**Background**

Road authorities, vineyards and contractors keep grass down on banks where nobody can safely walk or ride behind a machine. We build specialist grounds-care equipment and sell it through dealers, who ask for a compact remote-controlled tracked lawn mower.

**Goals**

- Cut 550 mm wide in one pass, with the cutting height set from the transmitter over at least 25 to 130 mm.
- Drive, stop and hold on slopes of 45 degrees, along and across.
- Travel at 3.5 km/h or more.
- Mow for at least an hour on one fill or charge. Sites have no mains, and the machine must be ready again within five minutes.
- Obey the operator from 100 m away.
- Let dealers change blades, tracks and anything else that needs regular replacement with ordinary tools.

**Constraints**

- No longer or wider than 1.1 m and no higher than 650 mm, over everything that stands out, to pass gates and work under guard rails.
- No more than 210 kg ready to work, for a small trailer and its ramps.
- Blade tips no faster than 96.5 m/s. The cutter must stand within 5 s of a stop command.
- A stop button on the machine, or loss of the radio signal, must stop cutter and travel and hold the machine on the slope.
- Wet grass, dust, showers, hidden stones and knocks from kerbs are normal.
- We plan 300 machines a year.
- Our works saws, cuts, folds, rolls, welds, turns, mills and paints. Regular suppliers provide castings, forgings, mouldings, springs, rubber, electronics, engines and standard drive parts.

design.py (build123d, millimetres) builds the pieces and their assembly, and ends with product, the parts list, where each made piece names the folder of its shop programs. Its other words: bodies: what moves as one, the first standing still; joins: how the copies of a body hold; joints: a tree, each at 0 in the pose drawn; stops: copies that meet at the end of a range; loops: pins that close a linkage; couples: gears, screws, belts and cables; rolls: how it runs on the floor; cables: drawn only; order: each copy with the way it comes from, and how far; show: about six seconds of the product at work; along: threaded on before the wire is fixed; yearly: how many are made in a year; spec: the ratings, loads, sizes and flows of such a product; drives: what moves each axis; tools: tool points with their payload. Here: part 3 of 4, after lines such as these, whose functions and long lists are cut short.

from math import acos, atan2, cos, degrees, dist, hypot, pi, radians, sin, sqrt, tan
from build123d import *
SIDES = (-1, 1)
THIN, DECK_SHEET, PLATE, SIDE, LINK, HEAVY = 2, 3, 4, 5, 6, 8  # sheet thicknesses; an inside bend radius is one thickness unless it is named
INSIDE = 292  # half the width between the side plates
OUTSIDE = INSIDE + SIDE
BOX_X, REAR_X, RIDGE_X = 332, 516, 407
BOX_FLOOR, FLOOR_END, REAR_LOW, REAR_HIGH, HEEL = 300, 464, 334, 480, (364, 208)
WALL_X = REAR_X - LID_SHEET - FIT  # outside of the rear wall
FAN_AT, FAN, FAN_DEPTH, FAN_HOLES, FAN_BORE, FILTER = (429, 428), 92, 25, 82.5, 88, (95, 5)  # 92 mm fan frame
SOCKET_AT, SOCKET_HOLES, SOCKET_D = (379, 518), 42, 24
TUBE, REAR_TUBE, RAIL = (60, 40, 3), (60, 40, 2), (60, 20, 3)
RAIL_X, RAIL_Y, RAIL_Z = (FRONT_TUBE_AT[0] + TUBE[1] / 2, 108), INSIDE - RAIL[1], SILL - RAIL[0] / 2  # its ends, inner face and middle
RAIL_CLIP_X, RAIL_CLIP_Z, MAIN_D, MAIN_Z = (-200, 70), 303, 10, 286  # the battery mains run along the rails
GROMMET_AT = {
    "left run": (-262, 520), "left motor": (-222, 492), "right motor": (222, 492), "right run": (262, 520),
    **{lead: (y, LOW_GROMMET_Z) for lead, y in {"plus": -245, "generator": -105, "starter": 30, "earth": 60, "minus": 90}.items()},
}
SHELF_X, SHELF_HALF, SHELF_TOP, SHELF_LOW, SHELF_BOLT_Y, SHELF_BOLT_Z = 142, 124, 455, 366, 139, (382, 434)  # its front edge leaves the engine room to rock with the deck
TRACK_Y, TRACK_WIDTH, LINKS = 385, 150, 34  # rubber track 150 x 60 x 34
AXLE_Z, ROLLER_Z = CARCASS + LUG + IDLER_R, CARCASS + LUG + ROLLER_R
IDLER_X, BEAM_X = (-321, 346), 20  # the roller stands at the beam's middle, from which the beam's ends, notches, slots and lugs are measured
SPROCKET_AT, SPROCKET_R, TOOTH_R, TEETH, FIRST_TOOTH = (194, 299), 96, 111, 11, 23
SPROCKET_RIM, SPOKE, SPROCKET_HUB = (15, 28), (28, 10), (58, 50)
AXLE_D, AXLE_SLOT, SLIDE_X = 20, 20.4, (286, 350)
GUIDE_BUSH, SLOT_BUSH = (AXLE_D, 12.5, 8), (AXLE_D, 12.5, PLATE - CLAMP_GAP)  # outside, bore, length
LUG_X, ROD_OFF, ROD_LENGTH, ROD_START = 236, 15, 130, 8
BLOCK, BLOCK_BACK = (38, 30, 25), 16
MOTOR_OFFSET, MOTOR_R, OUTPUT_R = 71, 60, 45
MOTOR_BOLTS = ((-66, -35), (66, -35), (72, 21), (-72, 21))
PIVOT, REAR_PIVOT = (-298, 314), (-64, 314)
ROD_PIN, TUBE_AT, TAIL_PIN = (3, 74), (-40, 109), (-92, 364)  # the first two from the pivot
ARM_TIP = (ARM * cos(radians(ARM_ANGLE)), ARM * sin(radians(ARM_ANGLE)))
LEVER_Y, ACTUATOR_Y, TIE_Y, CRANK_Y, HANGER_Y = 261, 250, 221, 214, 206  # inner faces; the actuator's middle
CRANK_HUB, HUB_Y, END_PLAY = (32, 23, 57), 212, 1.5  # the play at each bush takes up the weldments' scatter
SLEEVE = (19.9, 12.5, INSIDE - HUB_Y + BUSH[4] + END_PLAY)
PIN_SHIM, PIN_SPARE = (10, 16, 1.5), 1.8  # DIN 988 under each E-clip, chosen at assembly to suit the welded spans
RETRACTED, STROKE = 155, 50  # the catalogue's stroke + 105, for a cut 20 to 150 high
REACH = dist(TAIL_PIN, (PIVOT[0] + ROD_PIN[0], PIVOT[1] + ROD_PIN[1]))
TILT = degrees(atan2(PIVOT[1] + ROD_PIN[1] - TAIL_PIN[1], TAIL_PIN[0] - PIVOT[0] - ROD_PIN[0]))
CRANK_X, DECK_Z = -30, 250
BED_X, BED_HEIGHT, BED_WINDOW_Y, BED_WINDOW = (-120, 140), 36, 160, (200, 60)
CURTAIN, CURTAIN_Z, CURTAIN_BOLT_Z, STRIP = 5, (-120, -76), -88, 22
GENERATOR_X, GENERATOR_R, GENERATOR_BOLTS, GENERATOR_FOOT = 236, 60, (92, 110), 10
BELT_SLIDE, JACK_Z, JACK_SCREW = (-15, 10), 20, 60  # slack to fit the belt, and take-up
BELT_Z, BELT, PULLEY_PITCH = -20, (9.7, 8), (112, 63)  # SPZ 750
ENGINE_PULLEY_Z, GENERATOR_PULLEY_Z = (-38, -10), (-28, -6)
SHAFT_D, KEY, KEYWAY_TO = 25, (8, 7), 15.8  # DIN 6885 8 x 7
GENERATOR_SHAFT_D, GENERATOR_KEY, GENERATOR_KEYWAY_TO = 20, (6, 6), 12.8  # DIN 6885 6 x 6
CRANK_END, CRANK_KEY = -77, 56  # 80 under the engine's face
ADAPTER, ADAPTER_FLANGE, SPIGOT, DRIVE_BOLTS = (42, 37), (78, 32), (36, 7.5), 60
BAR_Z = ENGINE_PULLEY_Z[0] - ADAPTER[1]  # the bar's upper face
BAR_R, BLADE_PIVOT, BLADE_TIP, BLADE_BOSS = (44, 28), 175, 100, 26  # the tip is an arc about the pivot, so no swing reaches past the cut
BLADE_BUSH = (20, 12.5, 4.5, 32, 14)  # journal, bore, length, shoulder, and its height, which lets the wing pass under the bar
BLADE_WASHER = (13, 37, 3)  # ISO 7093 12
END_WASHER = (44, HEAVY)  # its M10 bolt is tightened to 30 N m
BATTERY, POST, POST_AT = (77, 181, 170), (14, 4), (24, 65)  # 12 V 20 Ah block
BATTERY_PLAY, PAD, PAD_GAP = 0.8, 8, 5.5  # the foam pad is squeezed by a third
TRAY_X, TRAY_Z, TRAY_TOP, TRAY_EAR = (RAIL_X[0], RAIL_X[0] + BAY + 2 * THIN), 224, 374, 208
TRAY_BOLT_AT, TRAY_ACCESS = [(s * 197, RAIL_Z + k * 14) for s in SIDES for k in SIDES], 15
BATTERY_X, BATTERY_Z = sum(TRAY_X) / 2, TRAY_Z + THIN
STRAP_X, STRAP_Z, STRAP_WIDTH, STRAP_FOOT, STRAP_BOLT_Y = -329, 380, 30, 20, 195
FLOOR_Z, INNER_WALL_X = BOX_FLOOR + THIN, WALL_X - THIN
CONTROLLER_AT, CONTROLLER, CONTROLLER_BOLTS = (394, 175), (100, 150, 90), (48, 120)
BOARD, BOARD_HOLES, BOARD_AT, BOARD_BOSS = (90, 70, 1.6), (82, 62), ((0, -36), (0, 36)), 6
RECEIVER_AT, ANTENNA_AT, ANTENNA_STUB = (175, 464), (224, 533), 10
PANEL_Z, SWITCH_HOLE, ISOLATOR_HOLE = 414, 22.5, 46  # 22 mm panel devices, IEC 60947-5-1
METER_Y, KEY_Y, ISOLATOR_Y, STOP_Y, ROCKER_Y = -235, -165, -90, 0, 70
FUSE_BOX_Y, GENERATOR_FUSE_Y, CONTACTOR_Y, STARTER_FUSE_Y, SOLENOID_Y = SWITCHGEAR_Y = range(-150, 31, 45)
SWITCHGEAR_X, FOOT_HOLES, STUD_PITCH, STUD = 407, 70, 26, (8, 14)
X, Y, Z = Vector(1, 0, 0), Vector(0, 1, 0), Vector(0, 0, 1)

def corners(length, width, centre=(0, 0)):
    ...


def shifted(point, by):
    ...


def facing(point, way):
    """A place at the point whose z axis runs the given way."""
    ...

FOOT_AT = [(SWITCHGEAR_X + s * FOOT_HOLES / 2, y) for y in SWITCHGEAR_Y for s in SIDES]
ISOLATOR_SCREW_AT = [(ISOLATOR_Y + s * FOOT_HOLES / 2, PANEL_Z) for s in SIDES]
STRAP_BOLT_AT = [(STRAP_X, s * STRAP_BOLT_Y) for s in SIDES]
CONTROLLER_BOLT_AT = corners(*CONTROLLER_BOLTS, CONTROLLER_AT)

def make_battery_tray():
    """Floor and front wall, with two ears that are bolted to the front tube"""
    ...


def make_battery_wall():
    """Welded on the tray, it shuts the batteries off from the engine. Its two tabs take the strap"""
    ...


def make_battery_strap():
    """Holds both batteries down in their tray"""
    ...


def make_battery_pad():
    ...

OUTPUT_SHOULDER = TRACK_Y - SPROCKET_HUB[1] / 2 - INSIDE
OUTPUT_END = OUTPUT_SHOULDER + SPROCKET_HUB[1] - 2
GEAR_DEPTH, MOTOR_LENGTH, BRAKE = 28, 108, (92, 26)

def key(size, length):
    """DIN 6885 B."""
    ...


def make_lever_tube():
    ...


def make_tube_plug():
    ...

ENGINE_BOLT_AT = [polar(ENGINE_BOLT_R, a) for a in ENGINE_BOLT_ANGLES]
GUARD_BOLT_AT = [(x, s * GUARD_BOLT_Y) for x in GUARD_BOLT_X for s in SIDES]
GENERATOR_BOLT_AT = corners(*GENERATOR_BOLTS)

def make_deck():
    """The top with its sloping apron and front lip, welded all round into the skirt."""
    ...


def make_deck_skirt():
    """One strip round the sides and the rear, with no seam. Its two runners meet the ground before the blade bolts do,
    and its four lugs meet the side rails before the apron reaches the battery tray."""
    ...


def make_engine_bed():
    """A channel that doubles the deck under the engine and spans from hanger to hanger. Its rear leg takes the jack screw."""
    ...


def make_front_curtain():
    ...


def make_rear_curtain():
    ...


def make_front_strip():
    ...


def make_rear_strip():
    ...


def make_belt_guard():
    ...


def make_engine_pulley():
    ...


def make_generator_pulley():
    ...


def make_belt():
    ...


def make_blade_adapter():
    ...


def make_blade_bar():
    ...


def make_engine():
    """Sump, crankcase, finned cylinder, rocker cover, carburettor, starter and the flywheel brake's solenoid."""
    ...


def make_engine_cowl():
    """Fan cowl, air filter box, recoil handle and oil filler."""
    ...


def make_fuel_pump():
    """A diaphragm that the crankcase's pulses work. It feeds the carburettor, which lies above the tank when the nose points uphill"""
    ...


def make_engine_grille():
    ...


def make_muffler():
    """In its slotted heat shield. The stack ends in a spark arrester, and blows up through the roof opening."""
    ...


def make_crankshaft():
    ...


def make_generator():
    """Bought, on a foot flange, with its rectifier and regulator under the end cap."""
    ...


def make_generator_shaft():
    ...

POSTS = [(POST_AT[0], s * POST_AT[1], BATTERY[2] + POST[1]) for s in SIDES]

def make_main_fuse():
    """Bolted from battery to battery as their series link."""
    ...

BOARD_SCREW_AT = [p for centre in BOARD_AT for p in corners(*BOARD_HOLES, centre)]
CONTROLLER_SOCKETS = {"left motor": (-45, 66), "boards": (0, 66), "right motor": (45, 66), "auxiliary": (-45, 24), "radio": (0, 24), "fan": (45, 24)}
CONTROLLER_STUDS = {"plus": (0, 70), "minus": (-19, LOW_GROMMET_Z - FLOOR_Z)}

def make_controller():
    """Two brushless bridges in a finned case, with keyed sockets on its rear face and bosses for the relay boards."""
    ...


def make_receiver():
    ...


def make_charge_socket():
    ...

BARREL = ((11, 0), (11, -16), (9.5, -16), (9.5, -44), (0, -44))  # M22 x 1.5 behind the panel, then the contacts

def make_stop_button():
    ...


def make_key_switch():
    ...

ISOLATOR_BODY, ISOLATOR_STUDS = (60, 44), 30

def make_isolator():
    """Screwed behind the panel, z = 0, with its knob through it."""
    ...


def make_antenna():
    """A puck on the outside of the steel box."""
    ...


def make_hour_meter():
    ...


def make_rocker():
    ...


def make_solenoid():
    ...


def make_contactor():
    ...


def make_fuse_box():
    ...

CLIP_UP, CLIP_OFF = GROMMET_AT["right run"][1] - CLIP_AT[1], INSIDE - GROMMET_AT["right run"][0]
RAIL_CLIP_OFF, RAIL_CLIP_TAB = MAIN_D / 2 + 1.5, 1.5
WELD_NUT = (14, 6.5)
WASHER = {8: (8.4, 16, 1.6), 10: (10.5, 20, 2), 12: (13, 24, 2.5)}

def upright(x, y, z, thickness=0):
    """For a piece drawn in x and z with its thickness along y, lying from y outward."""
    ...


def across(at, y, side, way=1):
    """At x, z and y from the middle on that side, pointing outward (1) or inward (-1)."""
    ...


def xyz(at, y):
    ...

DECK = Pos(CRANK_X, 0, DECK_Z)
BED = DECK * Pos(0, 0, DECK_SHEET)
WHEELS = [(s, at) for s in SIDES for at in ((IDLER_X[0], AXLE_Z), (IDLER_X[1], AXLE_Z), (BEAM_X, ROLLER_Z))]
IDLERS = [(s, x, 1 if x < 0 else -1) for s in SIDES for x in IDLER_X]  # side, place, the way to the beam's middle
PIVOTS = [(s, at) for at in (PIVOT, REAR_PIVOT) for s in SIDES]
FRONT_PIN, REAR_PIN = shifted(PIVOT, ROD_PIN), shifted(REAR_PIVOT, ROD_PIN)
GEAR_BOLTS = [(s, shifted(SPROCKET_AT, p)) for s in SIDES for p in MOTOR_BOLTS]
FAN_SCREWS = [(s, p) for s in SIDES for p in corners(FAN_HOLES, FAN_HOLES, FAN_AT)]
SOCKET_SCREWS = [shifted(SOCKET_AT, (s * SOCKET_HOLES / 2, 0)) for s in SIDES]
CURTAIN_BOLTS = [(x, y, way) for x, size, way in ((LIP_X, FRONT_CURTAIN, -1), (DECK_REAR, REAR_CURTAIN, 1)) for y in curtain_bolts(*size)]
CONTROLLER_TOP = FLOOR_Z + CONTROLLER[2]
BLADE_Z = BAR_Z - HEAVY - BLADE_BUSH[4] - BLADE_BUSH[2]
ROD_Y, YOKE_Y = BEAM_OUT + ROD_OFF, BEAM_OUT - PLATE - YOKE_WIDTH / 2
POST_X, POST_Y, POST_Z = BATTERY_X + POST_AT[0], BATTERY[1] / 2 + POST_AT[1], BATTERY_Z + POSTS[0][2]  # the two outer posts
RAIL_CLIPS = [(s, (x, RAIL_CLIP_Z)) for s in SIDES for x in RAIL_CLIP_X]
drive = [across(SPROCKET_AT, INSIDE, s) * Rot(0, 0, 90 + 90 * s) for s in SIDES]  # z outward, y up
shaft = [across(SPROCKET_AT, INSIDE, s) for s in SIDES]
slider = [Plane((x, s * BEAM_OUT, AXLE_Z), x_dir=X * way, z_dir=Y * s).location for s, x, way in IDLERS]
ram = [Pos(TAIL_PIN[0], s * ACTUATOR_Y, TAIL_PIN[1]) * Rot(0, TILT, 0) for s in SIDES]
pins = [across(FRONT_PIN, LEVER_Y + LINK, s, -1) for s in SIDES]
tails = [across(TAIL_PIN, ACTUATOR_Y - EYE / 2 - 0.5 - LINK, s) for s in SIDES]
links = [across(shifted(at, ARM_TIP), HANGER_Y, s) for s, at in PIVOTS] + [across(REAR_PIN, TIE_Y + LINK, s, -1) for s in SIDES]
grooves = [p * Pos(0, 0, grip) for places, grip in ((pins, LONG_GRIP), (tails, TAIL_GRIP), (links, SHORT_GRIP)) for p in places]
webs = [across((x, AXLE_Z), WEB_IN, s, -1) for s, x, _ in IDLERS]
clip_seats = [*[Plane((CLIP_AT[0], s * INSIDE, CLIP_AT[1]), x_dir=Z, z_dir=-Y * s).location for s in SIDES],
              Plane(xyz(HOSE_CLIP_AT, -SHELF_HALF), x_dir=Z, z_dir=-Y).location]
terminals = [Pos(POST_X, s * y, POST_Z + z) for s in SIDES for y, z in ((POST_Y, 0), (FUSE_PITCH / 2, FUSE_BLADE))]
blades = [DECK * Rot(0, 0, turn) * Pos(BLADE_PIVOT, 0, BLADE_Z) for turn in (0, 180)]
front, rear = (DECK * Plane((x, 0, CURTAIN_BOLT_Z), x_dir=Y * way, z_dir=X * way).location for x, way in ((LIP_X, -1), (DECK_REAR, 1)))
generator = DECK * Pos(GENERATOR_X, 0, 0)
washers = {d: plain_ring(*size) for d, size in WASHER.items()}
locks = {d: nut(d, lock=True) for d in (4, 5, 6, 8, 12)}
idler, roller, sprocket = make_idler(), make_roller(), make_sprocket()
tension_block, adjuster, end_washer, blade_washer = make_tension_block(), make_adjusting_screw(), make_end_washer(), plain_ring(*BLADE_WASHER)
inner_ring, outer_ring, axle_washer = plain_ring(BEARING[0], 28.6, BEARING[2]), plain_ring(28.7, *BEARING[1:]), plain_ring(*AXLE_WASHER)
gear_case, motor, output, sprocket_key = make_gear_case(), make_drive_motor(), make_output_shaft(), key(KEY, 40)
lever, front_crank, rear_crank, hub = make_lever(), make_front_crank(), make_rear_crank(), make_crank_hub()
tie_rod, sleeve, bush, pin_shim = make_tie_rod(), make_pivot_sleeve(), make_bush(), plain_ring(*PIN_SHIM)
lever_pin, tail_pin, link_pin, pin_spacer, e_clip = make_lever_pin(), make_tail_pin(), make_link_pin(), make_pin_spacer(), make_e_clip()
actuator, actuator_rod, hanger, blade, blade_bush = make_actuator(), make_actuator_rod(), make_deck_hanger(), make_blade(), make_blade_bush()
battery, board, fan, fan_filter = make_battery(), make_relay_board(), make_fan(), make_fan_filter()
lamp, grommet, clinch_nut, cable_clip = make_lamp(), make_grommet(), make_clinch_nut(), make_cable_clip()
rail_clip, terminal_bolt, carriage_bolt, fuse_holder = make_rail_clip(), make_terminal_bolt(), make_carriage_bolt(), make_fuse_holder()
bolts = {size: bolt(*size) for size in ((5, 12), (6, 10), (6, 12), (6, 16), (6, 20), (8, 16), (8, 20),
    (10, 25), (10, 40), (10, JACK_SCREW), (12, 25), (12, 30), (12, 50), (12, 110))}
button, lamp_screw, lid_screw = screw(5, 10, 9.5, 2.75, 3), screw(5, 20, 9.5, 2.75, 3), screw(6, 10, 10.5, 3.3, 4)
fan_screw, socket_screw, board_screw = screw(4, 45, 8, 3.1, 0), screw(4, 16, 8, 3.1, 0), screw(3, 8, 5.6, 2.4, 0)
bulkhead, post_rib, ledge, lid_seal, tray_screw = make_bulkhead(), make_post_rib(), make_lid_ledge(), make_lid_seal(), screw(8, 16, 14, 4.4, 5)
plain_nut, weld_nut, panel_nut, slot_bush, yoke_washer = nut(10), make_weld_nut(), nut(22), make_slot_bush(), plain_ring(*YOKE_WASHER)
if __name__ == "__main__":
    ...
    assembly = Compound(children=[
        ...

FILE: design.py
        *[place * Pos(0, 0, -SLOT_BUSH[2]) * slot_bush for place in slider + webs],  # Slot bush
        *[place * axle_washer for place in webs],  # Idler washer
        *[place * tension_block for place in slider],  # Tension block
        *[place * Pos(0, 0, BLOCK[2]) * bolts[12, 50] for place in slider],  # Idler bolt
        *[facing((x + way * (ROD_START + ROD_LENGTH), s * ROD_Y, AXLE_Z), X * way) * adjuster for s, x, way in IDLERS],  # Adjusting screw
        *[facing((BEAM_X - way * (LUG_X + k * LINK / 2), s * ROD_Y, AXLE_Z), -X * way * k) * plain_nut for s, x, way in IDLERS for k in SIDES],  # Adjusting nut
        *[place * gear_case for place in drive],  # Gear case
        *[place * Pos(0, MOTOR_OFFSET, 0) * motor for place in drive],  # Drive motor
        *[place * output for place in shaft],  # Output shaft
        *[place * Pos(SHAFT_D / 2 - 4, 0, OUTPUT_SHOULDER + 4) * sprocket_key for place in shaft],  # Sprocket key
        *[across(at, OUTSIDE, s) * bolts[8, 16] for s, at in GEAR_BOLTS],  # Gearmotor bolt
        *[upright(SPROCKET_AT[0], s * TRACK_Y, SPROCKET_AT[1]) * sprocket for s in SIDES],  # Sprocket
        *[across(SPROCKET_AT, TRACK_Y + SPROCKET_HUB[1] / 2, s) * end_washer for s in SIDES],  # End washer
        *[across(SPROCKET_AT, TRACK_Y + SPROCKET_HUB[1] / 2 + END_WASHER[1], s) * bolts[10, 25] for s in SIDES],  # Sprocket bolt

        *[upright(PIVOT[0], s * LEVER_Y, PIVOT[1], LINK) * lever for s in SIDES],  # Lever
        across(shifted(PIVOT, TUBE_AT), 0, 1) * make_lever_tube(),  # Lever tube-1
        *[across(shifted(PIVOT, TUBE_AT), LEVER_Y + LINK, s) * make_tube_plug() for s in SIDES],  # Tube plug
        *[upright(PIVOT[0], s * CRANK_Y, PIVOT[1], LINK) * front_crank for s in SIDES],  # Front crank
        *[upright(REAR_PIVOT[0], s * CRANK_Y, REAR_PIVOT[1], LINK) * rear_crank for s in SIDES],  # Rear crank
        *[across(at, HUB_Y, s) * hub for s, at in PIVOTS],  # Crank hub
        *[across(at, HUB_Y + CRANK_HUB[2] * (way > 0), s, way) * bush for s, at in PIVOTS for way in SIDES],  # Bush
        *[across(at, INSIDE, s, -1) * sleeve for s, at in PIVOTS],  # Pivot sleeve
        *[across(at, y, s, way) * washers[12] for y, way in ((OUTSIDE, 1), (INSIDE - SLEEVE[2], -1)) for s, at in PIVOTS],  # Pivot washer
        *[across(at, OUTSIDE + WASHER[12][2], s) * bolts[12, 110] for s, at in PIVOTS],  # Pivot bolt
        *[across(at, INSIDE - SLEEVE[2] - WASHER[12][2], s, -1) * locks[12] for s, at in PIVOTS],  # Pivot nut
        *[upright((FRONT_PIN[0] + REAR_PIN[0]) / 2, s * TIE_Y, FRONT_PIN[1], LINK) * tie_rod for s in SIDES],  # Tie rod
        *[place * actuator for place in ram],  # Actuator
        *[place * Pos(-REACH, 0, 0) * actuator_rod for place in ram],  # Actuator rod
        *[place * lever_pin for place in pins],  # Lever pin
        *[across(FRONT_PIN, TIE_Y + LINK + 0.5, s) * pin_spacer for s in SIDES],  # Pin spacer
        *[place * tail_pin for place in tails],  # Tail pin
        *[place * link_pin for place in links],  # Link pin
        *[place * Pos(0, 0, -PIN_SPARE) * pin_shim for place in grooves],  # Pin shim
        *[place * Pos(0, 0, 0.05) * e_clip for place in grooves],  # E-clip

        DECK * make_deck(),  # Deck-1
        DECK * make_deck_skirt(),  # Deck skirt-1
        DECK * make_engine_bed(),  # Engine bed-1
        *[upright(CRANK_X, s * HANGER_Y, DECK_Z, LINK) * hanger for s in SIDES],  # Deck hanger
        DECK * facing((GENERATOR_X - GENERATOR_R - JACK_SCREW, 0, JACK_Z), -X) * bolts[10, JACK_SCREW],  # Jack screw-1
        *[DECK * facing((BED_X[1] - DECK_SHEET * (k < 0), 0, JACK_Z), X * k) * plain_nut for k in SIDES],  # Jack nut
        BED * make_engine(),  # Engine-1
        BED * make_engine_cowl(),  # Engine cowl-1
        BED * make_engine_grille(),  # Engine grille-1
        BED * make_muffler(),  # Muffler-1
        BED * make_fuel_pump(),  # Fuel pump-1
        DECK * make_crankshaft(),  # Crankshaft-1
        *[DECK * facing((*p, -DECK_SHEET), -Z) * bolts[10, 25] for p in ENGINE_BOLT_AT],  # Engine bolt
        generator * make_generator(),  # Generator-1
        generator * make_generator_shaft(),  # Generator shaft-1
        *[generator * Pos(*p, GENERATOR_FOOT) * washers[8] for p in GENERATOR_BOLT_AT],  # Generator washer
        *[generator * facing((*p, -DECK_SHEET), -Z) * carriage_bolt for p in GENERATOR_BOLT_AT],  # Generator bolt
        *[generator * Pos(*p, GENERATOR_FOOT + WASHER[8][2]) * locks[8] for p in GENERATOR_BOLT_AT],  # Generator nut
        generator * Pos(GENERATOR_SHAFT_D / 2 - 3.5, 0, GENERATOR_PULLEY_Z[0] + 3) * key(GENERATOR_KEY, 18),  # Generator key-1
        generator * make_generator_pulley(),  # Generator pulley-1
        generator * facing((0, 0, GENERATOR_PULLEY_Z[0]), -Z) * end_washer,  # End washer-3
        generator * facing((0, 0, GENERATOR_PULLEY_Z[0] - END_WASHER[1]), -Z) * bolts[10, 25],  # Pulley bolt-1
        DECK * Pos(SHAFT_D / 2 - 4, 0, CRANK_END + 5) * key(KEY, CRANK_KEY),  # Crank key-1
        DECK * make_engine_pulley(),  # Engine pulley-1
        DECK * Pos(0, 0, BELT_Z) * make_belt(),  # Belt-1
        DECK * make_belt_guard(),  # Belt guard-1
        *[DECK * facing((*p, -DECK_SHEET - THIN), -Z) * bolts[6, 12] for p in GUARD_BOLT_AT],  # Guard bolt
        *[DECK * Pos(*p, 0) * clinch_nut for p in GUARD_BOLT_AT],  # Guard nut
        DECK * Pos(0, 0, BAR_Z) * make_blade_adapter(),  # Blade adapter-1
        DECK * Pos(0, 0, BAR_Z - HEAVY) * make_blade_bar(),  # Blade bar-1
        *[DECK * facing((0, s * DRIVE_BOLTS / 2, BAR_Z - HEAVY), -Z) * bolts[8, 20] for s in SIDES],  # Bar bolt
        DECK * facing((0, 0, BAR_Z - HEAVY), -Z) * end_washer,  # End washer-4
        DECK * facing((0, 0, BAR_Z - HEAVY - END_WASHER[1]), -Z) * bolts[10, 40],  # Centre bolt-1
        *[place * Pos(0, 0, 0.1) * blade for place in blades],  # Blade
        *[place * facing((0, 0, BLADE_BUSH[2]), -Z) * blade_bush for place in blades],  # Blade bush
        *[place * facing((0, 0, 0), -Z) * blade_washer for place in blades],  # Blade washer
        *[place * facing((0, 0, -BLADE_WASHER[2]), -Z) * bolts[12, 50] for place in blades],  # Blade bolt
        *[place * Pos(0, 0, BAR_Z - BLADE_Z) * locks[12] for place in blades],  # Blade nut
        front * make_front_curtain(),  # Front curtain-1
        rear * make_rear_curtain(),  # Rear curtain-1
        front * Pos(0, 0, CURTAIN) * make_front_strip(),  # Front strip-1
        rear * Pos(0, 0, CURTAIN) * make_rear_strip(),  # Rear strip-1
        *[DECK * facing((x - way * DECK_SHEET, y, CURTAIN_BOLT_Z), -X * way) * bolts[6, 20] for x, y, way in CURTAIN_BOLTS],  # Curtain bolt
        *[DECK * facing((x + way * (CURTAIN + DECK_SHEET), y, CURTAIN_BOLT_Z), X * way) * locks[6] for x, y, way in CURTAIN_BOLTS],  # Curtain nut

        Location() * make_battery_tray(),  # Battery tray-1
        Location() * make_battery_wall(),  # Battery wall-1
        *[facing((TRAY_X[0] + THIN, *p), X) * weld_nut for p in TRAY_BOLT_AT],  # Tray nut
        *[facing((TRAY_X[0] - TUBE[2], *p), -X) * tray_screw for p in TRAY_BOLT_AT],  # Tray screw
        *[Pos(BATTERY_X, s * BATTERY[1] / 2, BATTERY_Z) * battery for s in SIDES],  # Battery
        Pos(POST_X, 0, POST_Z) * make_main_fuse(),  # Main fuse-1
        *[place * terminal_bolt for place in terminals],  # Terminal bolt
        Pos(STRAP_X, 0, STRAP_Z) * make_battery_strap(),  # Battery strap-1
        Pos(STRAP_X, 0, BATTERY_Z + BATTERY[2] + PAD_GAP) * make_battery_pad(),  # Battery pad-1
        *[Pos(*p, STRAP_Z + THIN) * bolts[6, 16] for p in STRAP_BOLT_AT],  # Strap bolt
        *[facing((*p, STRAP_Z - THIN), -Z) * locks[6] for p in STRAP_BOLT_AT],  # Strap nut
        *[Plane(xyz(at, s * RAIL_Y), x_dir=Z, z_dir=-Y * s).location * rail_clip for s, at in RAIL_CLIPS],  # Rail clip
        *[across(at, RAIL_Y - RAIL_CLIP_TAB, s, -1) * button for s, at in RAIL_CLIPS],  # Rail screw

        Pos(*CONTROLLER_AT, FLOOR_Z) * make_controller(),  # Controller-1
        *[facing((*p, BOX_FLOOR), -Z) * bolts[5, 12] for p in CONTROLLER_BOLT_AT],  # Controller bolt
        *[Pos(*shifted(CONTROLLER_AT, p), CONTROLLER_TOP + BOARD_BOSS) * board for p in BOARD_AT],  # Relay board
        *[Pos(*shifted(CONTROLLER_AT, p), CONTROLLER_TOP + BOARD_BOSS + BOARD[2]) * board_screw for p in BOARD_SCREW_AT],  # Board screw
        facing((BOX_X + THIN, *RECEIVER_AT), X) * make_receiver(),  # Receiver-1
        *[across(FAN_AT, INSIDE, s, -1) * fan for s in SIDES],  # Fan
        *[across(FAN_AT, OUTSIDE, s) * fan_filter for s in SIDES],  # Fan filter
        *[across(at, OUTSIDE + FILTER[1], s) * fan_screw for s, at in FAN_SCREWS],  # Fan screw
        *[across(at, INSIDE - FAN_DEPTH, s, -1) * locks[4] for s, at in FAN_SCREWS],  # Fan nut
        across(SOCKET_AT, OUTSIDE, -1) * make_charge_socket(),  # Charge socket-1
        *[across(at, OUTSIDE + 3, -1) * socket_screw for at in SOCKET_SCREWS],  # Socket screw
        *[across(at, INSIDE, -1, -1) * locks[4] for at in SOCKET_SCREWS],  # Socket nut
        facing((WALL_X, STOP_Y, PANEL_Z), X) * make_stop_button(),  # Stop button-1
        facing((WALL_X, KEY_Y, PANEL_Z), X) * make_key_switch(),  # Key switch-1
        facing((INNER_WALL_X, ISOLATOR_Y, PANEL_Z), -X) * make_isolator(),  # Isolator-1
        *[facing((WALL_X, *p), X) * button for p in ISOLATOR_SCREW_AT],  # Isolator screw
        *[facing((INNER_WALL_X, y, PANEL_Z), -X) * panel_nut for y in (STOP_Y, KEY_Y)],  # Panel nut
        facing((BOX_X, *ANTENNA_AT), -X) * make_antenna(),  # Antenna-1
        facing((BOX_X + THIN, *ANTENNA_AT), X) * panel_nut,  # Panel nut-3
        facing((WALL_X, METER_Y, PANEL_Z), X) * make_hour_meter(),  # Hour meter-1
        facing((WALL_X, ROCKER_Y, PANEL_Z), X) * make_rocker(),  # Light switch-1
        Pos(SWITCHGEAR_X, SOLENOID_Y, FLOOR_Z) * make_solenoid(),  # Starter solenoid-1
        Pos(SWITCHGEAR_X, CONTACTOR_Y, FLOOR_Z) * make_contactor(),  # Contactor-1
        Pos(SWITCHGEAR_X, GENERATOR_FUSE_Y, FLOOR_Z) * fuse_holder,  # Fuse holder-1
        Pos(SWITCHGEAR_X, STARTER_FUSE_Y, FLOOR_Z) * fuse_holder,  # Starter fuse-1
        Pos(SWITCHGEAR_X, FUSE_BOX_Y, FLOOR_Z) * make_fuse_box(),  # Fuse box-1
        *[facing((*p, BOX_FLOOR), -Z) * button for p in FOOT_AT],  # Switchgear screw
        *[facing((BOX_X, *p), X) * grommet for p in GROMMET_AT.values()],  # Grommet
        *[place * cable_clip for place in clip_seats],  # Cable clip
        *[place * facing((0, 0, -wall), -Z) * bolts[6, 16] for place, wall in zip(clip_seats, (SIDE, SIDE, THIN))],  # Clip bolt
        *[place * Pos(0, 0, 2) * locks[6] for place in clip_seats],  # Clip nut
    ])


# ---------------------------------------------------------------- the product

ORANGE, BLACK, ZINC, ALLOY, PLASTIC = "#dc3522 paint", "black paint", "zinc steel", "aluminium", "black plastic"
STEEL, STRONG_STEEL = "mild steel S235", "structural steel S355"
PITCH = {3: 0.5, 5: 0.8, 6: 1, 8: 1.25, 10: 1.5, 12: 1.75, 22: 1.5, 36: 3}


def copies(name, *numbers):
    return [f"{name}-{k}" for k in numbers]


def every(name, count):
    return copies(name, *range(1, count + 1))


def made(folder, finish, material=STEEL, **more):
    return {"folder": folder, "material": material, "finish": finish, **more}


def bought(name, finish, grams, material="steel", **more):
    return {"bought": name, "finish": finish, "grams": grams, "material": material, **more}


def threads(d, starts, way, length, male=False):
    return [{"male": male, "d": d, "pitch": PITCH[d], "from": list(p), "to": list(Vector(p) + way * length)} for p in starts]


def put(names, way=Z, travel=60, **more):
    return {"put": [names] if isinstance(names, str) else names, "from": list(way), "travel": travel, **more}


def group(name, *steps):
    return {"group": name, "steps": list(steps)}


def first(name):
    return {"put": [name]}


def hinge(name, on, at, axis, **more):
    return {"name": name, "type": "hinge", "on": on, "moves": name, "at": list(at), "axis": list(axis), **more}


GEARMOTOR = "brushless geared motor 24 V 1000 W, 3000 rpm, 28:1, Hall commutated, with spring-applied brake"
ENGINE = ("vertical-shaft petrol engine 225 cc 5.6 kW, single cylinder, governor sealed at 3300 rpm, with 24 V starter motor, 24 V ignition relay, pulse fuel pump, "
          "and spring-applied 8 N m flywheel brake with 24 V release solenoid")
GENERATOR = "generator 28 V 1500 W with rectifier and regulator"

ACTUATOR = "linear actuator 24 V 72 W, 1500 N, stroke 50, 155 closed, self-locking, with limit switches"
BALL_BEARING = "ball bearing 6204-2RS, 20 x 47 x 14, sealed"
TANK_NAME = "fuel tank 3 L with weighted pick-up hose and filter, roll-over vent cap, tap and self-sealing outlet"
AXLE_WASHER_NAME = "heavy washer DIN 7349 13"
BARREL_THREAD = threads(22, [(0, 0, 0)], -Z, 16, male=True)
WELD_NUT_NAME, WELD_NUT_THREAD = "weld nut DIN 929 M8", threads(8, [(0, 0, -0.9)], Z, WELD_NUT[1] + 0.9)
FOOT_THREADS = threads(5, [(s * FOOT_HOLES / 2, 0, 0) for s in SIDES], Z, 8)

pieces = {
    "Left side plate": made("left_side_plate", ORANGE, STRONG_STEEL),
    "Right side plate": made("right_side_plate", ORANGE, STRONG_STEEL),
    "Rear box": made("rear_box", ORANGE),
    "Battery tray": made("battery_tray", BLACK),
    "Battery wall": made("battery_wall", BLACK),
    "Cross tube": made("cross_tube", ORANGE),
    "Front tube": made("front_tube", ORANGE),
    "Side rail": made("side_rail", ORANGE),
    "Track beam": made("track_beam", ORANGE),
    "Beam web": made("beam_web", ORANGE),
    "Tension lug": made("tension_lug", ORANGE),
    "Bulkhead": made("bulkhead", ORANGE),
    "Post rib": made("post_rib", ORANGE, STRONG_STEEL),
    "Lid ledge": made("lid_ledge", ORANGE),
    "Front rib": made("front_rib", ORANGE),
    "Rear rib": made("rear_rib", ORANGE),
    "Actuator seat": made("actuator_seat", ORANGE),
    "Actuator lug": made("actuator_lug", ORANGE),
    "Hood": made("hood", ORANGE),
    "Hood rib": made("hood_rib", ORANGE),
    "Nose panel": made("nose_panel", ORANGE),
    "Lid": made("lid", ORANGE),
    "Tank shelf": made("tank_shelf", ORANGE),
    "Battery strap": made("battery_strap", BLACK),
    "Idler": made("idler", BLACK, "cast iron"),
    "Roller": made("roller", BLACK, "cast iron"),
    "Sprocket": made("sprocket", BLACK, "ductile iron"),
    "Axle": made("axle", "steel", "hardened shaft steel"),
    "Roller axle": made("roller_axle", "steel", "hardened shaft steel"),
    "Guide bush": made("guide_bush", ZINC),
    "Slot bush": made("slot_bush", ZINC),
    "Yoke": made("yoke", BLACK),
    "Tension block": made("tension_block", BLACK, threads=threads(10, [(BLOCK[0] - BLOCK_BACK, 0, ROD_OFF)], -X, 16)),
    "End washer": made("end_washer", BLACK, STRONG_STEEL),
    "Lever": made("lever", ORANGE),
    "Lever tube": made("lever_tube", ORANGE),
    "Front crank": made("front_crank", ORANGE),
    "Rear crank": made("rear_crank", ORANGE),
    "Crank hub": made("crank_hub", ORANGE),
    "Pivot sleeve": made("pivot_sleeve", ZINC, "steel C45"),
    "Tie rod": made("tie_rod", ZINC),
    "Lever pin": made("lever_pin", ZINC, "steel C45"),
    "Tail pin": made("tail_pin", ZINC, "steel C45"),
    "Link pin": made("link_pin", ZINC, "steel C45"),
    "Pin spacer": made("pin_spacer", ZINC),
    "Deck": made("deck", BLACK),
    "Deck skirt": made("deck_skirt", BLACK),
    "Engine bed": made("engine_bed", BLACK),
    "Deck hanger": made("deck_hanger", BLACK),
    "Belt guard": made("belt_guard", BLACK),
    "Engine pulley": made("engine_pulley", ALLOY, "aluminium 6061-T6"),
    "Generator pulley": made("generator_pulley", ALLOY, "aluminium 6061-T6"),
    "Blade adapter": made("blade_adapter", "blackened steel", "steel C45"),
    "Blade bar": made("blade_bar", BLACK, STRONG_STEEL),
    "Blade": made("blade", "blackened steel", "alloy steel 42CrMo4"),
    "Blade bush": made("blade_bush", "blackened steel", "alloy steel 42CrMo4"),
    "Front curtain": made("front_curtain", "black rubber", "rubber EPDM"),
    "Rear curtain": made("rear_curtain", "black rubber", "rubber EPDM"),
    "Front strip": made("front_strip", BLACK),
    "Rear strip": made("rear_strip", BLACK),
    "Relay board": made("relay_board", "green plastic", "FR4"),

    "Track": bought("rubber track 150 x 60 x 34 with steel cores", "#2b2c30 rubber", 11850, "rubber"),
    "Gear case": bought(GEARMOTOR, "#85888c paint", 2400, ALLOY, threads=threads(8, [(*p, 0) for p in MOTOR_BOLTS], -Z, 12)),
    "Drive motor": bought(GEARMOTOR, "#55565a paint", 5400),
    "Output shaft": bought(GEARMOTOR, "steel", 700, threads=threads(10, [(0, 0, OUTPUT_END)], -Z, 26)),
    "Actuator": bought(ACTUATOR, ALLOY, 950, ALLOY),
    "Actuator rod": bought(ACTUATOR, "chrome", 150),
    "Engine": bought(ENGINE, "#2f3033 paint", 11500, ALLOY, threads=threads(10, [(*p, 0) for p in ENGINE_BOLT_AT], Z, 20)),
    "Engine cowl": bought(ENGINE, PLASTIC, 1500, "PP"),
    "Engine grille": bought(ENGINE, "#4a5058 plastic", 400, "PP"),
    "Muffler": bought(ENGINE, BLACK, 1200),
    "Fuel pump": bought(ENGINE, PLASTIC, 60, "PA6-GF30"),
    "Crankshaft": bought(ENGINE, "steel", 1080, threads=threads(10, [(0, 0, CRANK_END)], Z, 38)),
    "Generator": bought(GENERATOR, ALLOY, 4300, ALLOY),
    "Generator shaft": bought(GENERATOR, "steel", 470, threads=threads(10, [(0, 0, GENERATOR_PULLEY_Z[0] + 1)], Z, 23)),
    "Belt": bought("V-belt SPZ 750", "black rubber", 55, "rubber"),
    "Fuel tank": bought(TANK_NAME, "#dfe6f2 plastic", 380, "HDPE"),
    "Tank cap": bought(TANK_NAME, PLASTIC, 25, "HDPE"),
    "Fuel coupling": bought("self-sealing coupling for fuel hose", ALLOY, 20, ALLOY),
    "Tank screw": bought("thumb screw M6 x 16 with plastic head and nylon patch", PLASTIC, 9, threads=threads(6, [(0, 0, 0)], -Z, 16, male=True)),
    "Battery": bought("sealed lead-acid battery 12 V 20 Ah", PLASTIC, 6000, "ABS", threads=threads(6, POSTS, -Z, 12)),
    "Main fuse": bought("bolt-down fuse 32 V 200 A, 51 between holes", PLASTIC, 15, "PA6"),
    "Terminal bolt": bought("terminal bolt M6 x 10 with insulated head", PLASTIC, 5, threads=threads(6, [(0, 0, 0)], -Z, 10, male=True)),
    "Controller": bought("dual brushless motor controller 24 V 2 x 90 A with stop input, brake outputs and fused, switched auxiliary outputs", "#d8d8d2 paint", 1300, ALLOY,
                         threads=threads(5, [(*p, 0) for p in corners(*CONTROLLER_BOLTS)], Z, 14)
                         + threads(3, [(*p, CONTROLLER[2] + BOARD_BOSS) for p in BOARD_SCREW_AT], -Z, 10)),
    "Receiver": bought("radio receiver 2.4 GHz 5 V, 6 channels, with failsafe", PLASTIC, 20, "ABS"),
    "Fan": bought("fan 92 x 25, 24 V 3 W", PLASTIC, 95, "PBT-GF30"),
    "Fan filter": bought("fan guard 92 with foam filter", PLASTIC, 25, "ABS"),
    "Charge socket": bought("charging socket 24 V 10 A with cap", PLASTIC, 30, "PA6"),
    "Lamp": bought("LED lamp 24 V 6 W", "#e8ecef plastic", 130, ALLOY),
    "Stop button": bought("emergency stop button 22 mm, 24 V 10 A, two break contacts", "#c8141c plastic", 55, "PA6", threads=BARREL_THREAD),
    "Key switch": bought("key switch 22 mm, 24 V 10 A, off-on", "chrome", 60, "zinc", threads=BARREL_THREAD),
    "Isolator": bought("battery isolator switch 24 V 250 A, M8 studs", PLASTIC, 220, "PA6", threads=FOOT_THREADS),
    "Panel nut": bought("panel nut M22 x 1.5", PLASTIC, 3, "PA6", threads=threads(22, [(0, 0, 0)], Z, 6)),
    "Hour meter": bought("snap-in hour and volt meter 24 V", PLASTIC, 35, "ABS"),
    "Light switch": {"bought": "SWITCH rocker"},
    "Starter solenoid": bought("starter solenoid 150 A, coil 24 V", "brass", 220, threads=FOOT_THREADS),
    "Contactor": bought("contactor 24 V 200 A with 2.5 s off-delay timer, fed from its live stud", PLASTIC, 350, "PA6", threads=FOOT_THREADS),
    "Fuse holder": bought("fuse holder with 70 A fuse", PLASTIC, 70, "PA6", threads=FOOT_THREADS),
    "Starter fuse": bought("fuse holder with 80 A fuse", PLASTIC, 70, "PA6", threads=FOOT_THREADS),
    "Fuse box": bought("fuse box with common feed, 5 A and 10 A blade fuses", PLASTIC, 50, "PA6", threads=FOOT_THREADS),
    "Lid seal": bought("self-adhesive closed-cell EPDM foam tape 6 x 3", "black rubber", 1, "foam"),
    "Battery pad": bought("self-adhesive closed-cell EPDM foam tape 30 x 8", "black rubber", 12, "foam"),
    "Grommet": bought("grommet 22 x 16 for 2 mm sheet", "black rubber", 3, "rubber"),
    "Cable clip": bought("stand-off cable clip 15 mm", ZINC, 6),
    "Rail clip": bought("lined P-clip 10 mm", ZINC, 5),
    "Bush": bought("flanged plain bush 20 x 23 x 21.5, iglidur G", "dark grey plastic", 4, "PA6"),
    "Sprocket key": bought("parallel key DIN 6885 B 8 x 7 x 40", "steel", 18),
    "Crank key": bought("parallel key DIN 6885 B 8 x 7 x 56", "steel", 25),
    "Generator key": bought("parallel key DIN 6885 B 6 x 6 x 18", "steel", 5),
    "Bearing inner ring": bought(BALL_BEARING, "steel", 40),
    "Bearing outer ring": bought(BALL_BEARING, "steel", 70),
    "Tube plug": bought("ribbed plug for tube 25 x 2.5", PLASTIC, 3, "TPE"),
    "Antenna": bought("puck antenna 2.4 GHz with coaxial lead", PLASTIC, 25, "ABS", threads=threads(22, [(0, 0, 0)], -Z, ANTENNA_STUB, male=True)),
    "Roller washer": bought(AXLE_WASHER_NAME, ZINC, 27),
    "Idler washer": bought(AXLE_WASHER_NAME, ZINC, 27),
    "Yoke washer": bought("fender washer DIN 522 13 x 35 x 1.5", ZINC, 10),
    "Blade washer": bought("large washer ISO 7093 12, 300 HV", "blackened steel", 22),
    "Pin shim": bought("shim ring DIN 988 10 x 16 x 1.5", "steel", 1.4),
    "Circlip": bought("circlip DIN 471 20 x 1.2", "blackened steel", 1.3, "spring steel", flexible=True),
    "Generator bolt": bought("cup head square neck bolt ISO 8678 M8 x 30", ZINC, 17, threads=threads(8, [(0, 0, -4)], -Z, 26, male=True)),
    "Nose nut": bought(WELD_NUT_NAME, ORANGE, 5, threads=WELD_NUT_THREAD),
    "Tray nut": bought(WELD_NUT_NAME, BLACK, 5, threads=WELD_NUT_THREAD),
    "Adjusting screw": {"bought": f"ROD M10x{ROD_LENGTH}", "finish": "blackened steel"},
    "Adjusting nut": {"bought": "ISO4032 M10", "finish": "blackened steel"},
    "Pivot bolt": {"bought": "ISO4017 M12x110", "finish": "blackened steel"},
    "Pivot washer": {"bought": "ISO7089 M12", "finish": "blackened steel"},
    **{name: {"bought": size} for size, names in {
        "CLINCH M6": ("Clinch nut", "Guard nut", "Tank nut"), "DIN6799 8": ("E-clip",),
        "ISO4017 M5x12": ("Controller bolt",), "ISO4017 M6x10": ("Shelf bolt",), "ISO4017 M6x12": ("Guard bolt",), "ISO4017 M6x16": ("Clip bolt", "Strap bolt"),
        "ISO4017 M6x20": ("Curtain bolt",), "ISO4017 M8x16": ("Gearmotor bolt", "Hood bolt"), "ISO4017 M8x20": ("Nose bolt", "Bar bolt"),
        "ISO7380 M8x16": ("Tray screw",), "ISO4017 M10x25": ("Engine bolt", "Sprocket bolt", "Pulley bolt"), "ISO4017 M10x40": ("Centre bolt",),
        f"ISO4017 M10x{JACK_SCREW}": ("Jack screw",), "ISO4017 M12x25": ("Roller bolt",), "ISO4017 M12x30": ("Guide bolt",),
        "ISO4017 M12x50": ("Idler bolt", "Blade bolt"), "ISO7380 M5x10": ("Switchgear screw", "Isolator screw", "Rail screw"),
        "ISO7380 M5x20": ("Lamp screw",), "ISO7380 M6x10": ("Lid screw",),
        "ISO7045 M3x8": ("Board screw",), "ISO7045 M4x16": ("Socket screw",), "ISO7045 M4x45": ("Fan screw",), "ISO4032 M10": ("Jack nut",),
        "ISO10511 M4": ("Fan nut", "Socket nut"), "ISO7040 M5": ("Lamp nut",), "ISO7040 M6": ("Curtain nut", "Strap nut", "Clip nut"),
        "ISO7040 M8": ("Generator nut",), "ISO7040 M12": ("Pivot nut", "Blade nut"),
        "ISO7089 M8": ("Cage washer", "Generator washer")}.items() for name in names},
}

bodies = {
    "frame": [],
    "levers": ["Lever tube-1", *every("Tube plug", 2), *every("Lever", 2), *every("Front crank", 2), *every("Crank hub", 2),
        *every("Bush", 4), *every("Lever pin", 2), *every("Pin spacer", 2), *every("Pin shim", 2), *every("E-clip", 2)],
    "deck": ["Deck-1", "Deck skirt-1", "Engine bed-1", *every("Deck hanger", 2), *every("Link pin", 4),
             *copies("Pin shim", 5, 6, 7, 8), *copies("E-clip", 5, 6, 7, 8),
             "Engine-1", "Engine cowl-1", "Engine grille-1", "Muffler-1", "Fuel pump-1", *every("Engine bolt", 3), "Jack screw-1", *every("Jack nut", 2),
             "Generator-1", *every("Generator washer", 4), *every("Generator bolt", 4), *every("Generator nut", 4),
             "Belt-1", "Belt guard-1", *every("Guard bolt", 4), *every("Guard nut", 4),
             "Front curtain-1", "Rear curtain-1", "Front strip-1", "Rear strip-1", *every("Curtain bolt", 10), *every("Curtain nut", 10)],
    "cutter": ["Crankshaft-1", "Crank key-1", "Engine pulley-1", "Blade adapter-1", "Blade bar-1", *every("Bar bolt", 2), "End washer-4", "Centre bolt-1",
               *every("Blade bush", 2), *every("Blade washer", 2), *every("Blade bolt", 2), *every("Blade nut", 2)],
    "generator": ["Generator shaft-1", "Generator key-1", "Generator pulley-1", "End washer-3", "Pulley bolt-1"],
    "blade 1": ["Blade-1"],
    "blade 2": ["Blade-2"],
}
joints = [
    hinge("levers", "frame", xyz(PIVOT, 0), Y),
    hinge("deck", "levers", xyz(shifted(PIVOT, ARM_TIP), 0), Y),
    hinge("cutter", "deck", (CRANK_X, 0, DECK_Z), -Z),
    hinge("generator", "deck", (CRANK_X + GENERATOR_X, 0, DECK_Z), -Z),
    *[hinge(f"blade {k}", "cutter", (CRANK_X - s * BLADE_PIVOT, 0, DECK_Z + BLADE_Z + PLATE / 2), Z, holds_by="load") for k, s in zip((1, 2), SIDES)],
]
couples = [{"follows": "generator", "drive": "cutter", "between": ["Generator pulley-1", "Engine pulley-1"], "belt": "Belt-1"}]
drives = [{"joint": "cutter", "by": ["Engine-1", "Crankshaft-1"], "rated": 14, "peak": 15, "speed": 18000, "brake": True}]
loops, stops = [], []

# Welds are MIG fillets, stitched along the rails; weld nuts are projection welded.
joins = [
    *[[f"Sprocket bolt-{k}", f"Output shaft-{k}", "glue"] for k in (1, 2)], ["Pulley bolt-1", "Generator shaft-1", "glue"],
    *[[name, "Blade adapter-1", "glue"] for name in every("Bar bolt", 2)], ["Centre bolt-1", "Crankshaft-1", "glue"],
    *[[f"Lid seal-{k}", f"Lid ledge-{k}", "glue"] for k in (1, 2)], ["Battery pad-1", "Battery strap-1", "glue"],
    ["Battery wall-1", "Battery tray-1", "weld"], *[[name, "Battery tray-1", "weld"] for name in every("Tray nut", 4)],
    ["Receiver-1", "Rear box-1", "glue"],
    ["Hour meter-1", "Rear box-1", "snap"], ["Light switch-1", "Rear box-1", "snap"],
    *[[name, "Deck-1", "weld"] for name in ("Deck skirt-1", "Engine bed-1", *every("Deck hanger", 2))],
    *[[name, "Engine bed-1", "weld"] for name in every("Deck hanger", 2)],
    *[[name, "Rear box-1", "press"] for name in every("Clinch nut", 10)],
    *[[name, "Lever tube-1", "press"] for name in every("Tube plug", 2)],
    *[[name, "Deck-1", "press"] for name in every("Guard nut", 4)],
    *[[name, "Tank shelf-1", "press"] for name in every("Tank nut", 4)], ["Fuel coupling-1", "Fuel tank-1", "snap"],
    *[[name, "Nose panel-1", "weld"] for name in every("Nose nut", 4)],
    *[[name, "Rear box-1", "snap"] for name in every("Grommet", len(GROMMET_AT))],
    *[[f"Bush-{k + 1}", f"Crank hub-{k // 2 + 1}", "press"] for k in range(8)],
    *[[f"E-clip-{k + 1}", name, "snap"] for k, name in enumerate(every("Lever pin", 2) + every("Tail pin", 2) + every("Link pin", 6))],
]

frame_steps, running_steps, lift_steps, pin_steps, cage_steps, fan_steps = [], [], [], [], [], []
for k, (s, hand, plate) in enumerate(zip(SIDES, ("left", "right"), ("Left side plate-1", "Right side plate-1")), 1):
    out, pair, four = Y * s, (2 * k - 1, 2 * k), range(4 * k - 3, 4 * k + 1)
    ribs, bulkheads = [f"{name} rib-{k}" for name in ("Post", "Front", "Rear")], copies("Bulkhead", *pair)
    sprocket_body, crank_body = f"{hand} sprocket", f"{hand} rear crank"
    joins += [
        *[[name, plate, "weld"] for name in ("Rear box-1", "Cross tube-1", "Front tube-1", f"Side rail-{k}", f"Track beam-{k}", *ribs, f"Lid ledge-{k}")],
        *[[name, f"Side rail-{k}", "weld"] for name in ("Front tube-1", f"Actuator seat-{k}")],
        *[[name, f"Track beam-{k}", "weld"] for name in (f"Beam web-{k}", *ribs, *bulkheads, *copies("Tension lug", *pair))],
        *[[name, f"Beam web-{k}", "weld"] for name in bulkheads],
        *[[name, f"Actuator seat-{k}", "weld"] for name in copies("Actuator lug", *pair)],
        [f"Hood rib-{k}", "Hood-1", "weld"], [f"Lever-{k}", "Lever tube-1", "weld"], [f"Lever-{k}", f"Crank hub-{k}", "weld"],
        [f"Front crank-{k}", f"Crank hub-{k}", "weld"], [f"Rear crank-{k}", f"Crank hub-{k + 2}", "weld"],
    ]
    bodies |= {
        sprocket_body: [f"{name}-{k}" for name in ("Output shaft", "Sprocket key", "Sprocket", "End washer", "Sprocket bolt")],
        crank_body: [f"Rear crank-{k}", f"Crank hub-{k + 2}", *copies("Bush", 2 * k + 3, 2 * k + 4), f"Link pin-{k + 4}", f"Pin shim-{k + 8}", f"E-clip-{k + 8}"],
        f"{hand} tie rod": [f"Tie rod-{k}"], f"{hand} actuator": [f"Actuator-{k}"], f"{hand} ram": [f"Actuator rod-{k}"],
    }
    joints += [
        hinge(sprocket_body, "frame", xyz(SPROCKET_AT, s * TRACK_Y), -Y),
        hinge(crank_body, "frame", xyz(REAR_PIVOT, s * ACTUATOR_Y), Y),
        hinge(f"{hand} tie rod", "levers", xyz(FRONT_PIN, s * (TIE_Y + LINK / 2)), Y),
        hinge(f"{hand} actuator", "frame", xyz(TAIL_PIN, s * ACTUATOR_Y), Y),
        {"name": f"{hand} ram", "type": "slide", "on": f"{hand} actuator", "moves": f"{hand} ram", "at": xyz(FRONT_PIN, s * ACTUATOR_Y),
         "axis": [-cos(radians(TILT)), 0, sin(radians(TILT))], "range": [RETRACTED - REACH, RETRACTED + STROKE - REACH]},
    ]
    loops += [{"between": [a, b], "at": xyz(at, s * y), "axis": list(Y)} for a, b, at, y in (
        (f"{hand} ram", "levers", FRONT_PIN, ACTUATOR_Y), (f"{hand} tie rod", crank_body, REAR_PIN, TIE_Y),
        ("deck", crank_body, shifted(REAR_PIVOT, ARM_TIP), CRANK_Y))]
    drives += [
        {"joint": sprocket_body, "by": [f"Gear case-{k}", f"Output shaft-{k}"], "rated": 80, "peak": 130, "speed": 640, "brake": True},
        {"joint": f"{hand} ram", "by": [f"Actuator-{k}", f"Actuator rod-{k}"], "rated": 1500, "peak": 1500, "speed": 8, "brake": True},  # the brake is a self-locking screw
    ]
    frame_steps += [
        put(plate, out), put(f"Side rail-{k}", -out), put(f"Lid ledge-{k}", -out),
        group(f"{hand} seat", first(f"Actuator seat-{k}"), put(copies("Actuator lug", *pair), Z)), put(f"@{hand} seat", -out),
        group(f"{hand} beam", first(f"Track beam-{k}"), put(bulkheads, -Z, 90), put(f"Beam web-{k}", -Z, 90), put(copies("Tension lug", *pair), out)),
        put(f"@{hand} beam", out), put(ribs, out),
    ]
    for j, (name, wheel_copy) in enumerate(((f"{hand} front idler", f"Idler-{pair[0]}"),
        (f"{hand} rear idler", f"Idler-{pair[1]}"), (f"{hand} roller", f"Roller-{k}"))):
        n = 3 * (k - 1) + j
        at, rings, axle_copy = WHEELS[n][1], (2 * n + 1, 2 * n + 2), f"Axle-{pair[j]}" if j < 2 else f"Roller axle-{k}"
        circlips = copies("Circlip", *rings)
        bodies[name] = [wheel_copy, *copies("Bearing outer ring", *rings)]
        joins += [[outer, wheel_copy, "press"] for outer in bodies[name][1:]] + [[one, axle_copy, "snap"] for one in circlips]
        running_steps.append(group(
            name, first(wheel_copy), *[put([f"Bearing inner ring-{r}", f"Bearing outer ring-{r}"], out * way) for r, way in zip(rings, SIDES)],
            put(axle_copy, out, 130), *[put(one, out * way, 40) for one, way in zip(circlips, SIDES)]))
        carrier = "frame"
        if j < 2:
            i, way, carrier = pair[j], IDLERS[j][2], name.replace("idler", "tensioner")
            adjusting, nuts = name.replace("idler", "adjusting nuts"), copies("Adjusting nut", 2 * i - 1, 2 * i)
            take_up, slack, turns = abs(at[0] - BEAM_X) - SLIDE_X[1], abs(at[0] - BEAM_X) - SLIDE_X[0], 360 / PITCH[10]
            guide = [f"Slot bush-{i + 4}", f"Idler washer-{i}", f"Guide bolt-{i}"]
            bodies[carrier] = [axle_copy, f"Yoke-{i}", f"Yoke washer-{i}", *guide, *circlips, *copies("Bearing inner ring", *rings),
                f"Slot bush-{i}", f"Tension block-{i}", f"Idler bolt-{i}", f"Adjusting screw-{i}"]
            bodies[adjusting] = nuts
            joints += [
                {"name": carrier, "type": "slide", "on": "frame", "moves": carrier, "at": xyz(at, s * TRACK_Y), "axis": [way, 0, 0],
                    "range": [take_up, slack], "holds_by": [f"Adjusting screw-{i}", nuts[1]]},
                hinge(adjusting, "frame", (BEAM_X - way * LUG_X, s * ROD_Y, AXLE_Z), -X * way, range=[turns * take_up, turns * slack]),
            ]
            couples += [{"follows": carrier, "drive": adjusting, "ratio": 1 / turns, "between": [f"Adjusting screw-{i}", one]} for one in nuts]
            stops += [{"joint": carrier, "at": end, "between": [guide[0], f"Beam web-{k}"]} for end in (take_up, slack)]
            joins.append([f"Adjusting screw-{i}", f"Tension block-{i}", "glue"])
            running_steps += [
                put(f"Yoke-{i}", -Z, 100), put(f"@{name}", -Z, 160), put(f"Yoke washer-{i}", -Z, 60),
                *[put(one, -out) for one in guide], put(f"Slot bush-{i}", out),
                group(carrier, first(f"Tension block-{i}"), put(f"Adjusting screw-{i}", X * way, 20), put(nuts[1], X * way, 60)),
                put(f"@{carrier}", -X * way, 50), put(f"Idler bolt-{i}", out), put(nuts[0], X * way),
            ]
        else:
            running_steps += [put(f"@{name}", -Z, 160), put(f"Roller washer-{k}", out), put(f"Roller bolt-{k}", out),
                              put(f"Guide bush-{k}", -out), put(f"Guide bolt-{k + 4}", -out)]
        joints.append(hinge(name, carrier, xyz(at, s * TRACK_Y), -Y))
        couples.append({"follows": name, "drive": sprocket_body, "between": [wheel_copy, f"Sprocket-{k}"], "belt": f"Track-{k}"})
    running_steps += [
        put([f"Gear case-{k}", f"Drive motor-{k}", f"Output shaft-{k}"], -out, 125), put(copies("Gearmotor bolt", *four), out), put(f"Sprocket key-{k}", X, 10),
        put(f"Sprocket-{k}", out), put(f"End washer-{k}", out), put(f"Sprocket bolt-{k}", out),
        put(copies("Rail clip", *pair), -out), put(copies("Rail screw", *pair), -out),
    ]
    lift_steps += [
        group(crank_body, first(f"Crank hub-{k + 2}"), put(f"Rear crank-{k}", -out), put(f"Bush-{2 * k + 3}", -out),
            put(f"Bush-{2 * k + 4}", out)),
        put(f"@{crank_body}", -out, 80), put(copies("Pivot sleeve", k, k + 2), -out, 90),
        put(copies("Pivot washer", k, k + 2), out), put(copies("Pivot bolt", k, k + 2), out, 120),
        put(copies("Pivot washer", k + 4, k + 6), -out, 30), put(copies("Pivot nut", k, k + 2), -out, 30),
        put([f"Actuator-{k}", f"Actuator rod-{k}"], Z, 40), put(f"Tail pin-{k}", -out, 45), put(f"Pin shim-{k + 2}", out, 10), put(f"E-clip-{k + 2}", -X, 15),
        put(f"Tie rod-{k}", Z, 40), put(f"Pin spacer-{k}", Z, 30), put(f"Lever pin-{k}", out, 70), put(f"Pin shim-{k}", -out, 10), put(f"E-clip-{k}", -X, 15),
        put(f"Link pin-{k + 4}", out, 25), put(f"Pin shim-{k + 8}", -out, 10), put(f"E-clip-{k + 8}", -X, 15),
        {"put": [f"Track-{k}"], "in_place": "wound"},  # levered on with both tensioners slack
    ]
    pin_steps += [put(copies("Link pin", k, k + 2), -out, 20), put(copies("Pin shim", k + 4, k + 6), out, 7), put(copies("E-clip", k + 4, k + 6), -X, 15)]
    fan_steps += [
        put(f"Fan filter-{k}", out), put(copies("Fan screw", *four), out), put(f"Fan-{k}", -out), put(copies("Fan nut", *four), -out),
        put(f"Clip bolt-{k}", out), put(f"Cable clip-{k}", -out), put(f"Clip nut-{k}", -out),
    ]
    cage_steps += [
        put(copies("Cage washer", 3 * k - 2, 3 * k - 1, 3 * k), out), put(copies("Hood bolt", 3 * k - 2, 3 * k - 1, 3 * k), out),
    ]

order = [
    first("Rear box-1"), put("Cross tube-1", -Z), frame_steps[0], put("Front tube-1", Y), *frame_steps[1:],
    put(copies("Clinch nut", 1, 2, 3, 7, 8, 9, 10), X, 8), put(copies("Clinch nut", 4, 5, 6), -X, 8),
    *running_steps,
    put(["Starter solenoid-1", "Contactor-1", "Fuse holder-1", "Starter fuse-1", "Fuse box-1"], Z, 300), put(every("Switchgear screw", len(FOOT_AT)), -Z),
    put(every("Grommet", len(GROMMET_AT)), -X, 10), *fan_steps,
    put("Charge socket-1", -Y), put(every("Socket screw", 2), -Y), put(every("Socket nut", 2), Y),
    {"put": ["Isolator-1"], "path": [[-32, 0, 0], [0, 0, 200]]}, put(every("Isolator screw", 2), X),
    put(["Stop button-1", "Key switch-1", "Hour meter-1", "Light switch-1"], X), put(every("Panel nut", 2), -X, 50),
    put("Antenna-1", -X, 30), put("Panel nut-3", X, 30),
    group("controller", first("Controller-1"), put(every("Relay board", 2)), put(every("Board screw", 8))),
    put("@controller", Z, 300), put(every("Controller bolt", 4), -Z), put("Receiver-1", X, 30),
    group("levers", first("Lever tube-1"), *[step for k, s in zip((1, 2), SIDES) for step in (
        put(f"Lever-{k}", Y * s), put(f"Crank hub-{k}", Y * s, 70), put(f"Front crank-{k}", -Y * s))],
          *[step for k, s in zip((1, 2), SIDES) for step in (put(f"Bush-{2 * k - 1}", -Y * s), put(f"Bush-{2 * k}", Y * s), put(f"Tube plug-{k}", Y * s))]),
    put("@levers", Z, 300), *lift_steps,
    # The batteries go in from below with their tray. For a change they lift out upward, with the hood off and the deck down.
    group("batteries", first("Battery tray-1"), put(every("Tray nut", 4), X), put("Battery wall-1", Z, 160), put("Battery-1", Z, 180), put("Battery-2", Z, 180),
          group("strap", first("Battery strap-1"), put("Battery pad-1", -Z)), put("@strap"), put(every("Strap bolt", 2)), put(every("Strap nut", 2), -Z, 20),
          put("Main fuse-1"), put(every("Terminal bolt", 4))),
    put("@batteries", -Z, 420), put(every("Tray screw", 4), -X),
    group("deck", first("Deck-1"), put("Deck skirt-1", -Z, 120), put("Engine bed-1"), put(every("Deck hanger", 2)), put(every("Guard nut", 4)),
          put("Front curtain-1", -X), put("Front strip-1", -X), put(every("Curtain bolt", 6), X), put(every("Curtain nut", 6), -X),
          put("Rear curtain-1", X), put("Rear strip-1", X), put(copies("Curtain bolt", 7, 8, 9, 10), -X), put(copies("Curtain nut", 7, 8, 9, 10), X),
          group("jack screw", first("Jack screw-1"), put("Jack nut-1", X)), {"put": ["@jack screw"], "path": [[-JACK_SCREW, 0, 0], [0, 0, 60]]}, put("Jack nut-2", X, 60),
          put(["Generator-1", "Generator shaft-1"]), put(every("Generator bolt", 4), -Z),
          put(["Engine-1", "Engine cowl-1", "Engine grille-1", "Muffler-1", "Fuel pump-1", "Crankshaft-1"], Z, 120), put(every("Engine bolt", 3), -Z),
          put(["Crank key-1", "Generator key-1"], X, 10), put(["Engine pulley-1", "Generator pulley-1"], -Z, 100), put("End washer-3", -Z), put("Pulley bolt-1", -Z),
          {"put": ["Belt-1"], "in_place": "wound"},  # laid on with the generator slid in
          put(every("Generator washer", 4)), put(every("Generator nut", 4)),
          put("Blade adapter-1", -Z, 100), put("Belt guard-1", -Z, 100), put(every("Guard bolt", 4), -Z),
          group("cutter bar", first("Blade bar-1"), put(every("Blade bush", 2), -Z), put(every("Blade", 2), -Z), put(every("Blade washer", 2), -Z),
              put(every("Blade bolt", 2), -Z), put(every("Blade nut", 2))),
          put("@cutter bar", -Z), put(every("Bar bolt", 2), -Z), put("End washer-4", -Z), put("Centre bolt-1", -Z, 80)),
    put("@deck", -Z, 450), *pin_steps,
    group("tank", first("Tank shelf-1"), put(every("Tank nut", 4), -Z), put(["Fuel tank-1", "Tank cap-1"]),
        put(every("Tank screw", 4)), put("Fuel coupling-1", -Y), put("Clip bolt-3", Y), put("Cable clip-3", -Y), put("Clip nut-3", -Y, 15)),
    {"put": ["@tank"], "path": [[-5, 0, 0], [0, 0, 230]]}, put(every("Shelf bolt", 4), -X, 15),
    group("nose", first("Nose panel-1"), put(copies("Nose nut", 1, 2), Y), put(copies("Nose nut", 3, 4), -Y),
          put(every("Lamp", 2), X), put(every("Lamp screw", 4), -X), put(every("Lamp nut", 4), X)),
    put("@nose", -X),
    *[step for k, s in zip((1, 2), SIDES) for step in (
        put(copies("Cage washer", 2 * k + 5, 2 * k + 6), Y * s), put(copies("Nose bolt", 2 * k - 1, 2 * k), Y * s))],
    group("hood", first("Hood-1"), put(every("Hood rib", 2), -Z)), put("@hood", Z, 160), *cage_steps,
    put(every("Lid seal", 2)), put("Lid-1", Z, 140), put(copies("Lid screw", 1, 2, 3), -X, 15), put(copies("Lid screw", 4, 5, 6), X),
]


def cable(d, *points, finish="black rubber"):
    """A lead along the points, bent round each corner. A point is on the frame unless it names a body first; between two bodies the lead hangs free."""
    owners = [p[0] if isinstance(p[0], str) else "frame" for p in points]
    spots = [Vector(*p[-3:]) for p in points]
    legs = [b - a for a, b in zip(spots, spots[1:])]
    through = [[owners[0], list(spots[0]), list(legs[0].normalized())]]
    for k, (before, after) in enumerate(zip(legs, legs[1:]), 1):
        back = 3.3 * d * tan(radians(before.get_angle(after)) / 2)
        through += [[owners[k], list(spots[k] + leg.normalized() * way * back), list(leg.normalized())]
                    for leg, way in ((before, -1), (after, 1)) if owners[k + way] == owners[k]]
    return {"d": d, "finish": finish, "through": [*through, [owners[-1], list(spots[-1]), list(legs[-1].normalized())]]}


def through_wall(grommet, aside=0, outside=42, inside=42):
    """Two points in line with a grommet, outside and inside the box."""
    y, z = GROMMET_AT[grommet]
    return (BOX_X - outside, y + aside, z), (BOX_X + inside, y + aside, z)


RED, HEAVY_D, ARCH_Z = "red rubber", 7, 428
FRONT_STUD, REAR_STUD, STUD_TOP = SWITCHGEAR_X - STUD_PITCH / 2, SWITCHGEAR_X + STUD_PITCH / 2, FLOOR_Z + 48 + STUD[1]
STUD_R, STUD_Z, TAB_Z, CONTACT_X = STUD[0] / 2, STUD_TOP - 6, FLOOR_Z + 22 + STUD[1], WALL_X + BARREL[-1][1]
ISOLATOR_X, ISOLATOR_IN, ISOLATOR_OUT = INNER_WALL_X - ISOLATOR_BODY[1] - STUD[1], ISOLATOR_Y - ISOLATOR_STUDS / 2, ISOLATOR_Y + ISOLATOR_STUDS / 2
PLUG_X, STUD_Y = CONTROLLER_AT[0] + CONTROLLER[0] / 2 + 8, CONTROLLER_AT[1] - CONTROLLER[1] / 2 - STUD[1]
(PLUS_X, PLUS_Z), (MINUS_X, MINUS_Z) = (shifted((CONTROLLER_AT[0], FLOOR_Z), at) for at in CONTROLLER_STUDS.values())
TERMINAL_X, TERMINAL_Z, OUTPUT_Y = CONTROLLER_AT[0] + BOARD[0] / 2, CONTROLLER_TOP + BOARD_BOSS + BOARD[2] + 3, 7.6
LIFT_BOARD_Y, ENGINE_BOARD_Y = (CONTROLLER_AT[1] + y for _, y in BOARD_AT)
RECEIVER_X, ROCKER_X = BOX_X + THIN + 18, WALL_X - 17
MOTOR_GLAND = (INSIDE - GEAR_DEPTH - MOTOR_LENGTH + 22, SPROCKET_AT[1] + MOTOR_OFFSET + MOTOR_R + 10)
HOSE_Y = -SHELF_HALF - CLIP_OFF


def socket(name, x=PLUG_X, aside=0, z=None):
    y, height = CONTROLLER_SOCKETS[name]
    return x, CONTROLLER_AT[1] + y + aside, z or FLOOR_Z + height


def into(name, x, aside=0):
    return socket(name, x, aside), socket(name, aside=aside)


def from_charger(aside):
    return [(SOCKET_AT[0] + aside, y, SOCKET_AT[1]) for y in (20 - OUTSIDE, -267)]


def main_run(s):
    """A battery main from its post, under the front crank and along the rail."""
    y = s * (RAIL_Y - RAIL_CLIP_OFF)
    return ((POST_X + 4, s * (POST_Y + 5), POST_Z + 2), (-252, s * 197, POST_Z + 2), (-272, s * 197, 242), (-272, y, 242), (-232, y, MAIN_Z),
            (92, y, MAIN_Z), (135, s * 245, MAIN_Z))
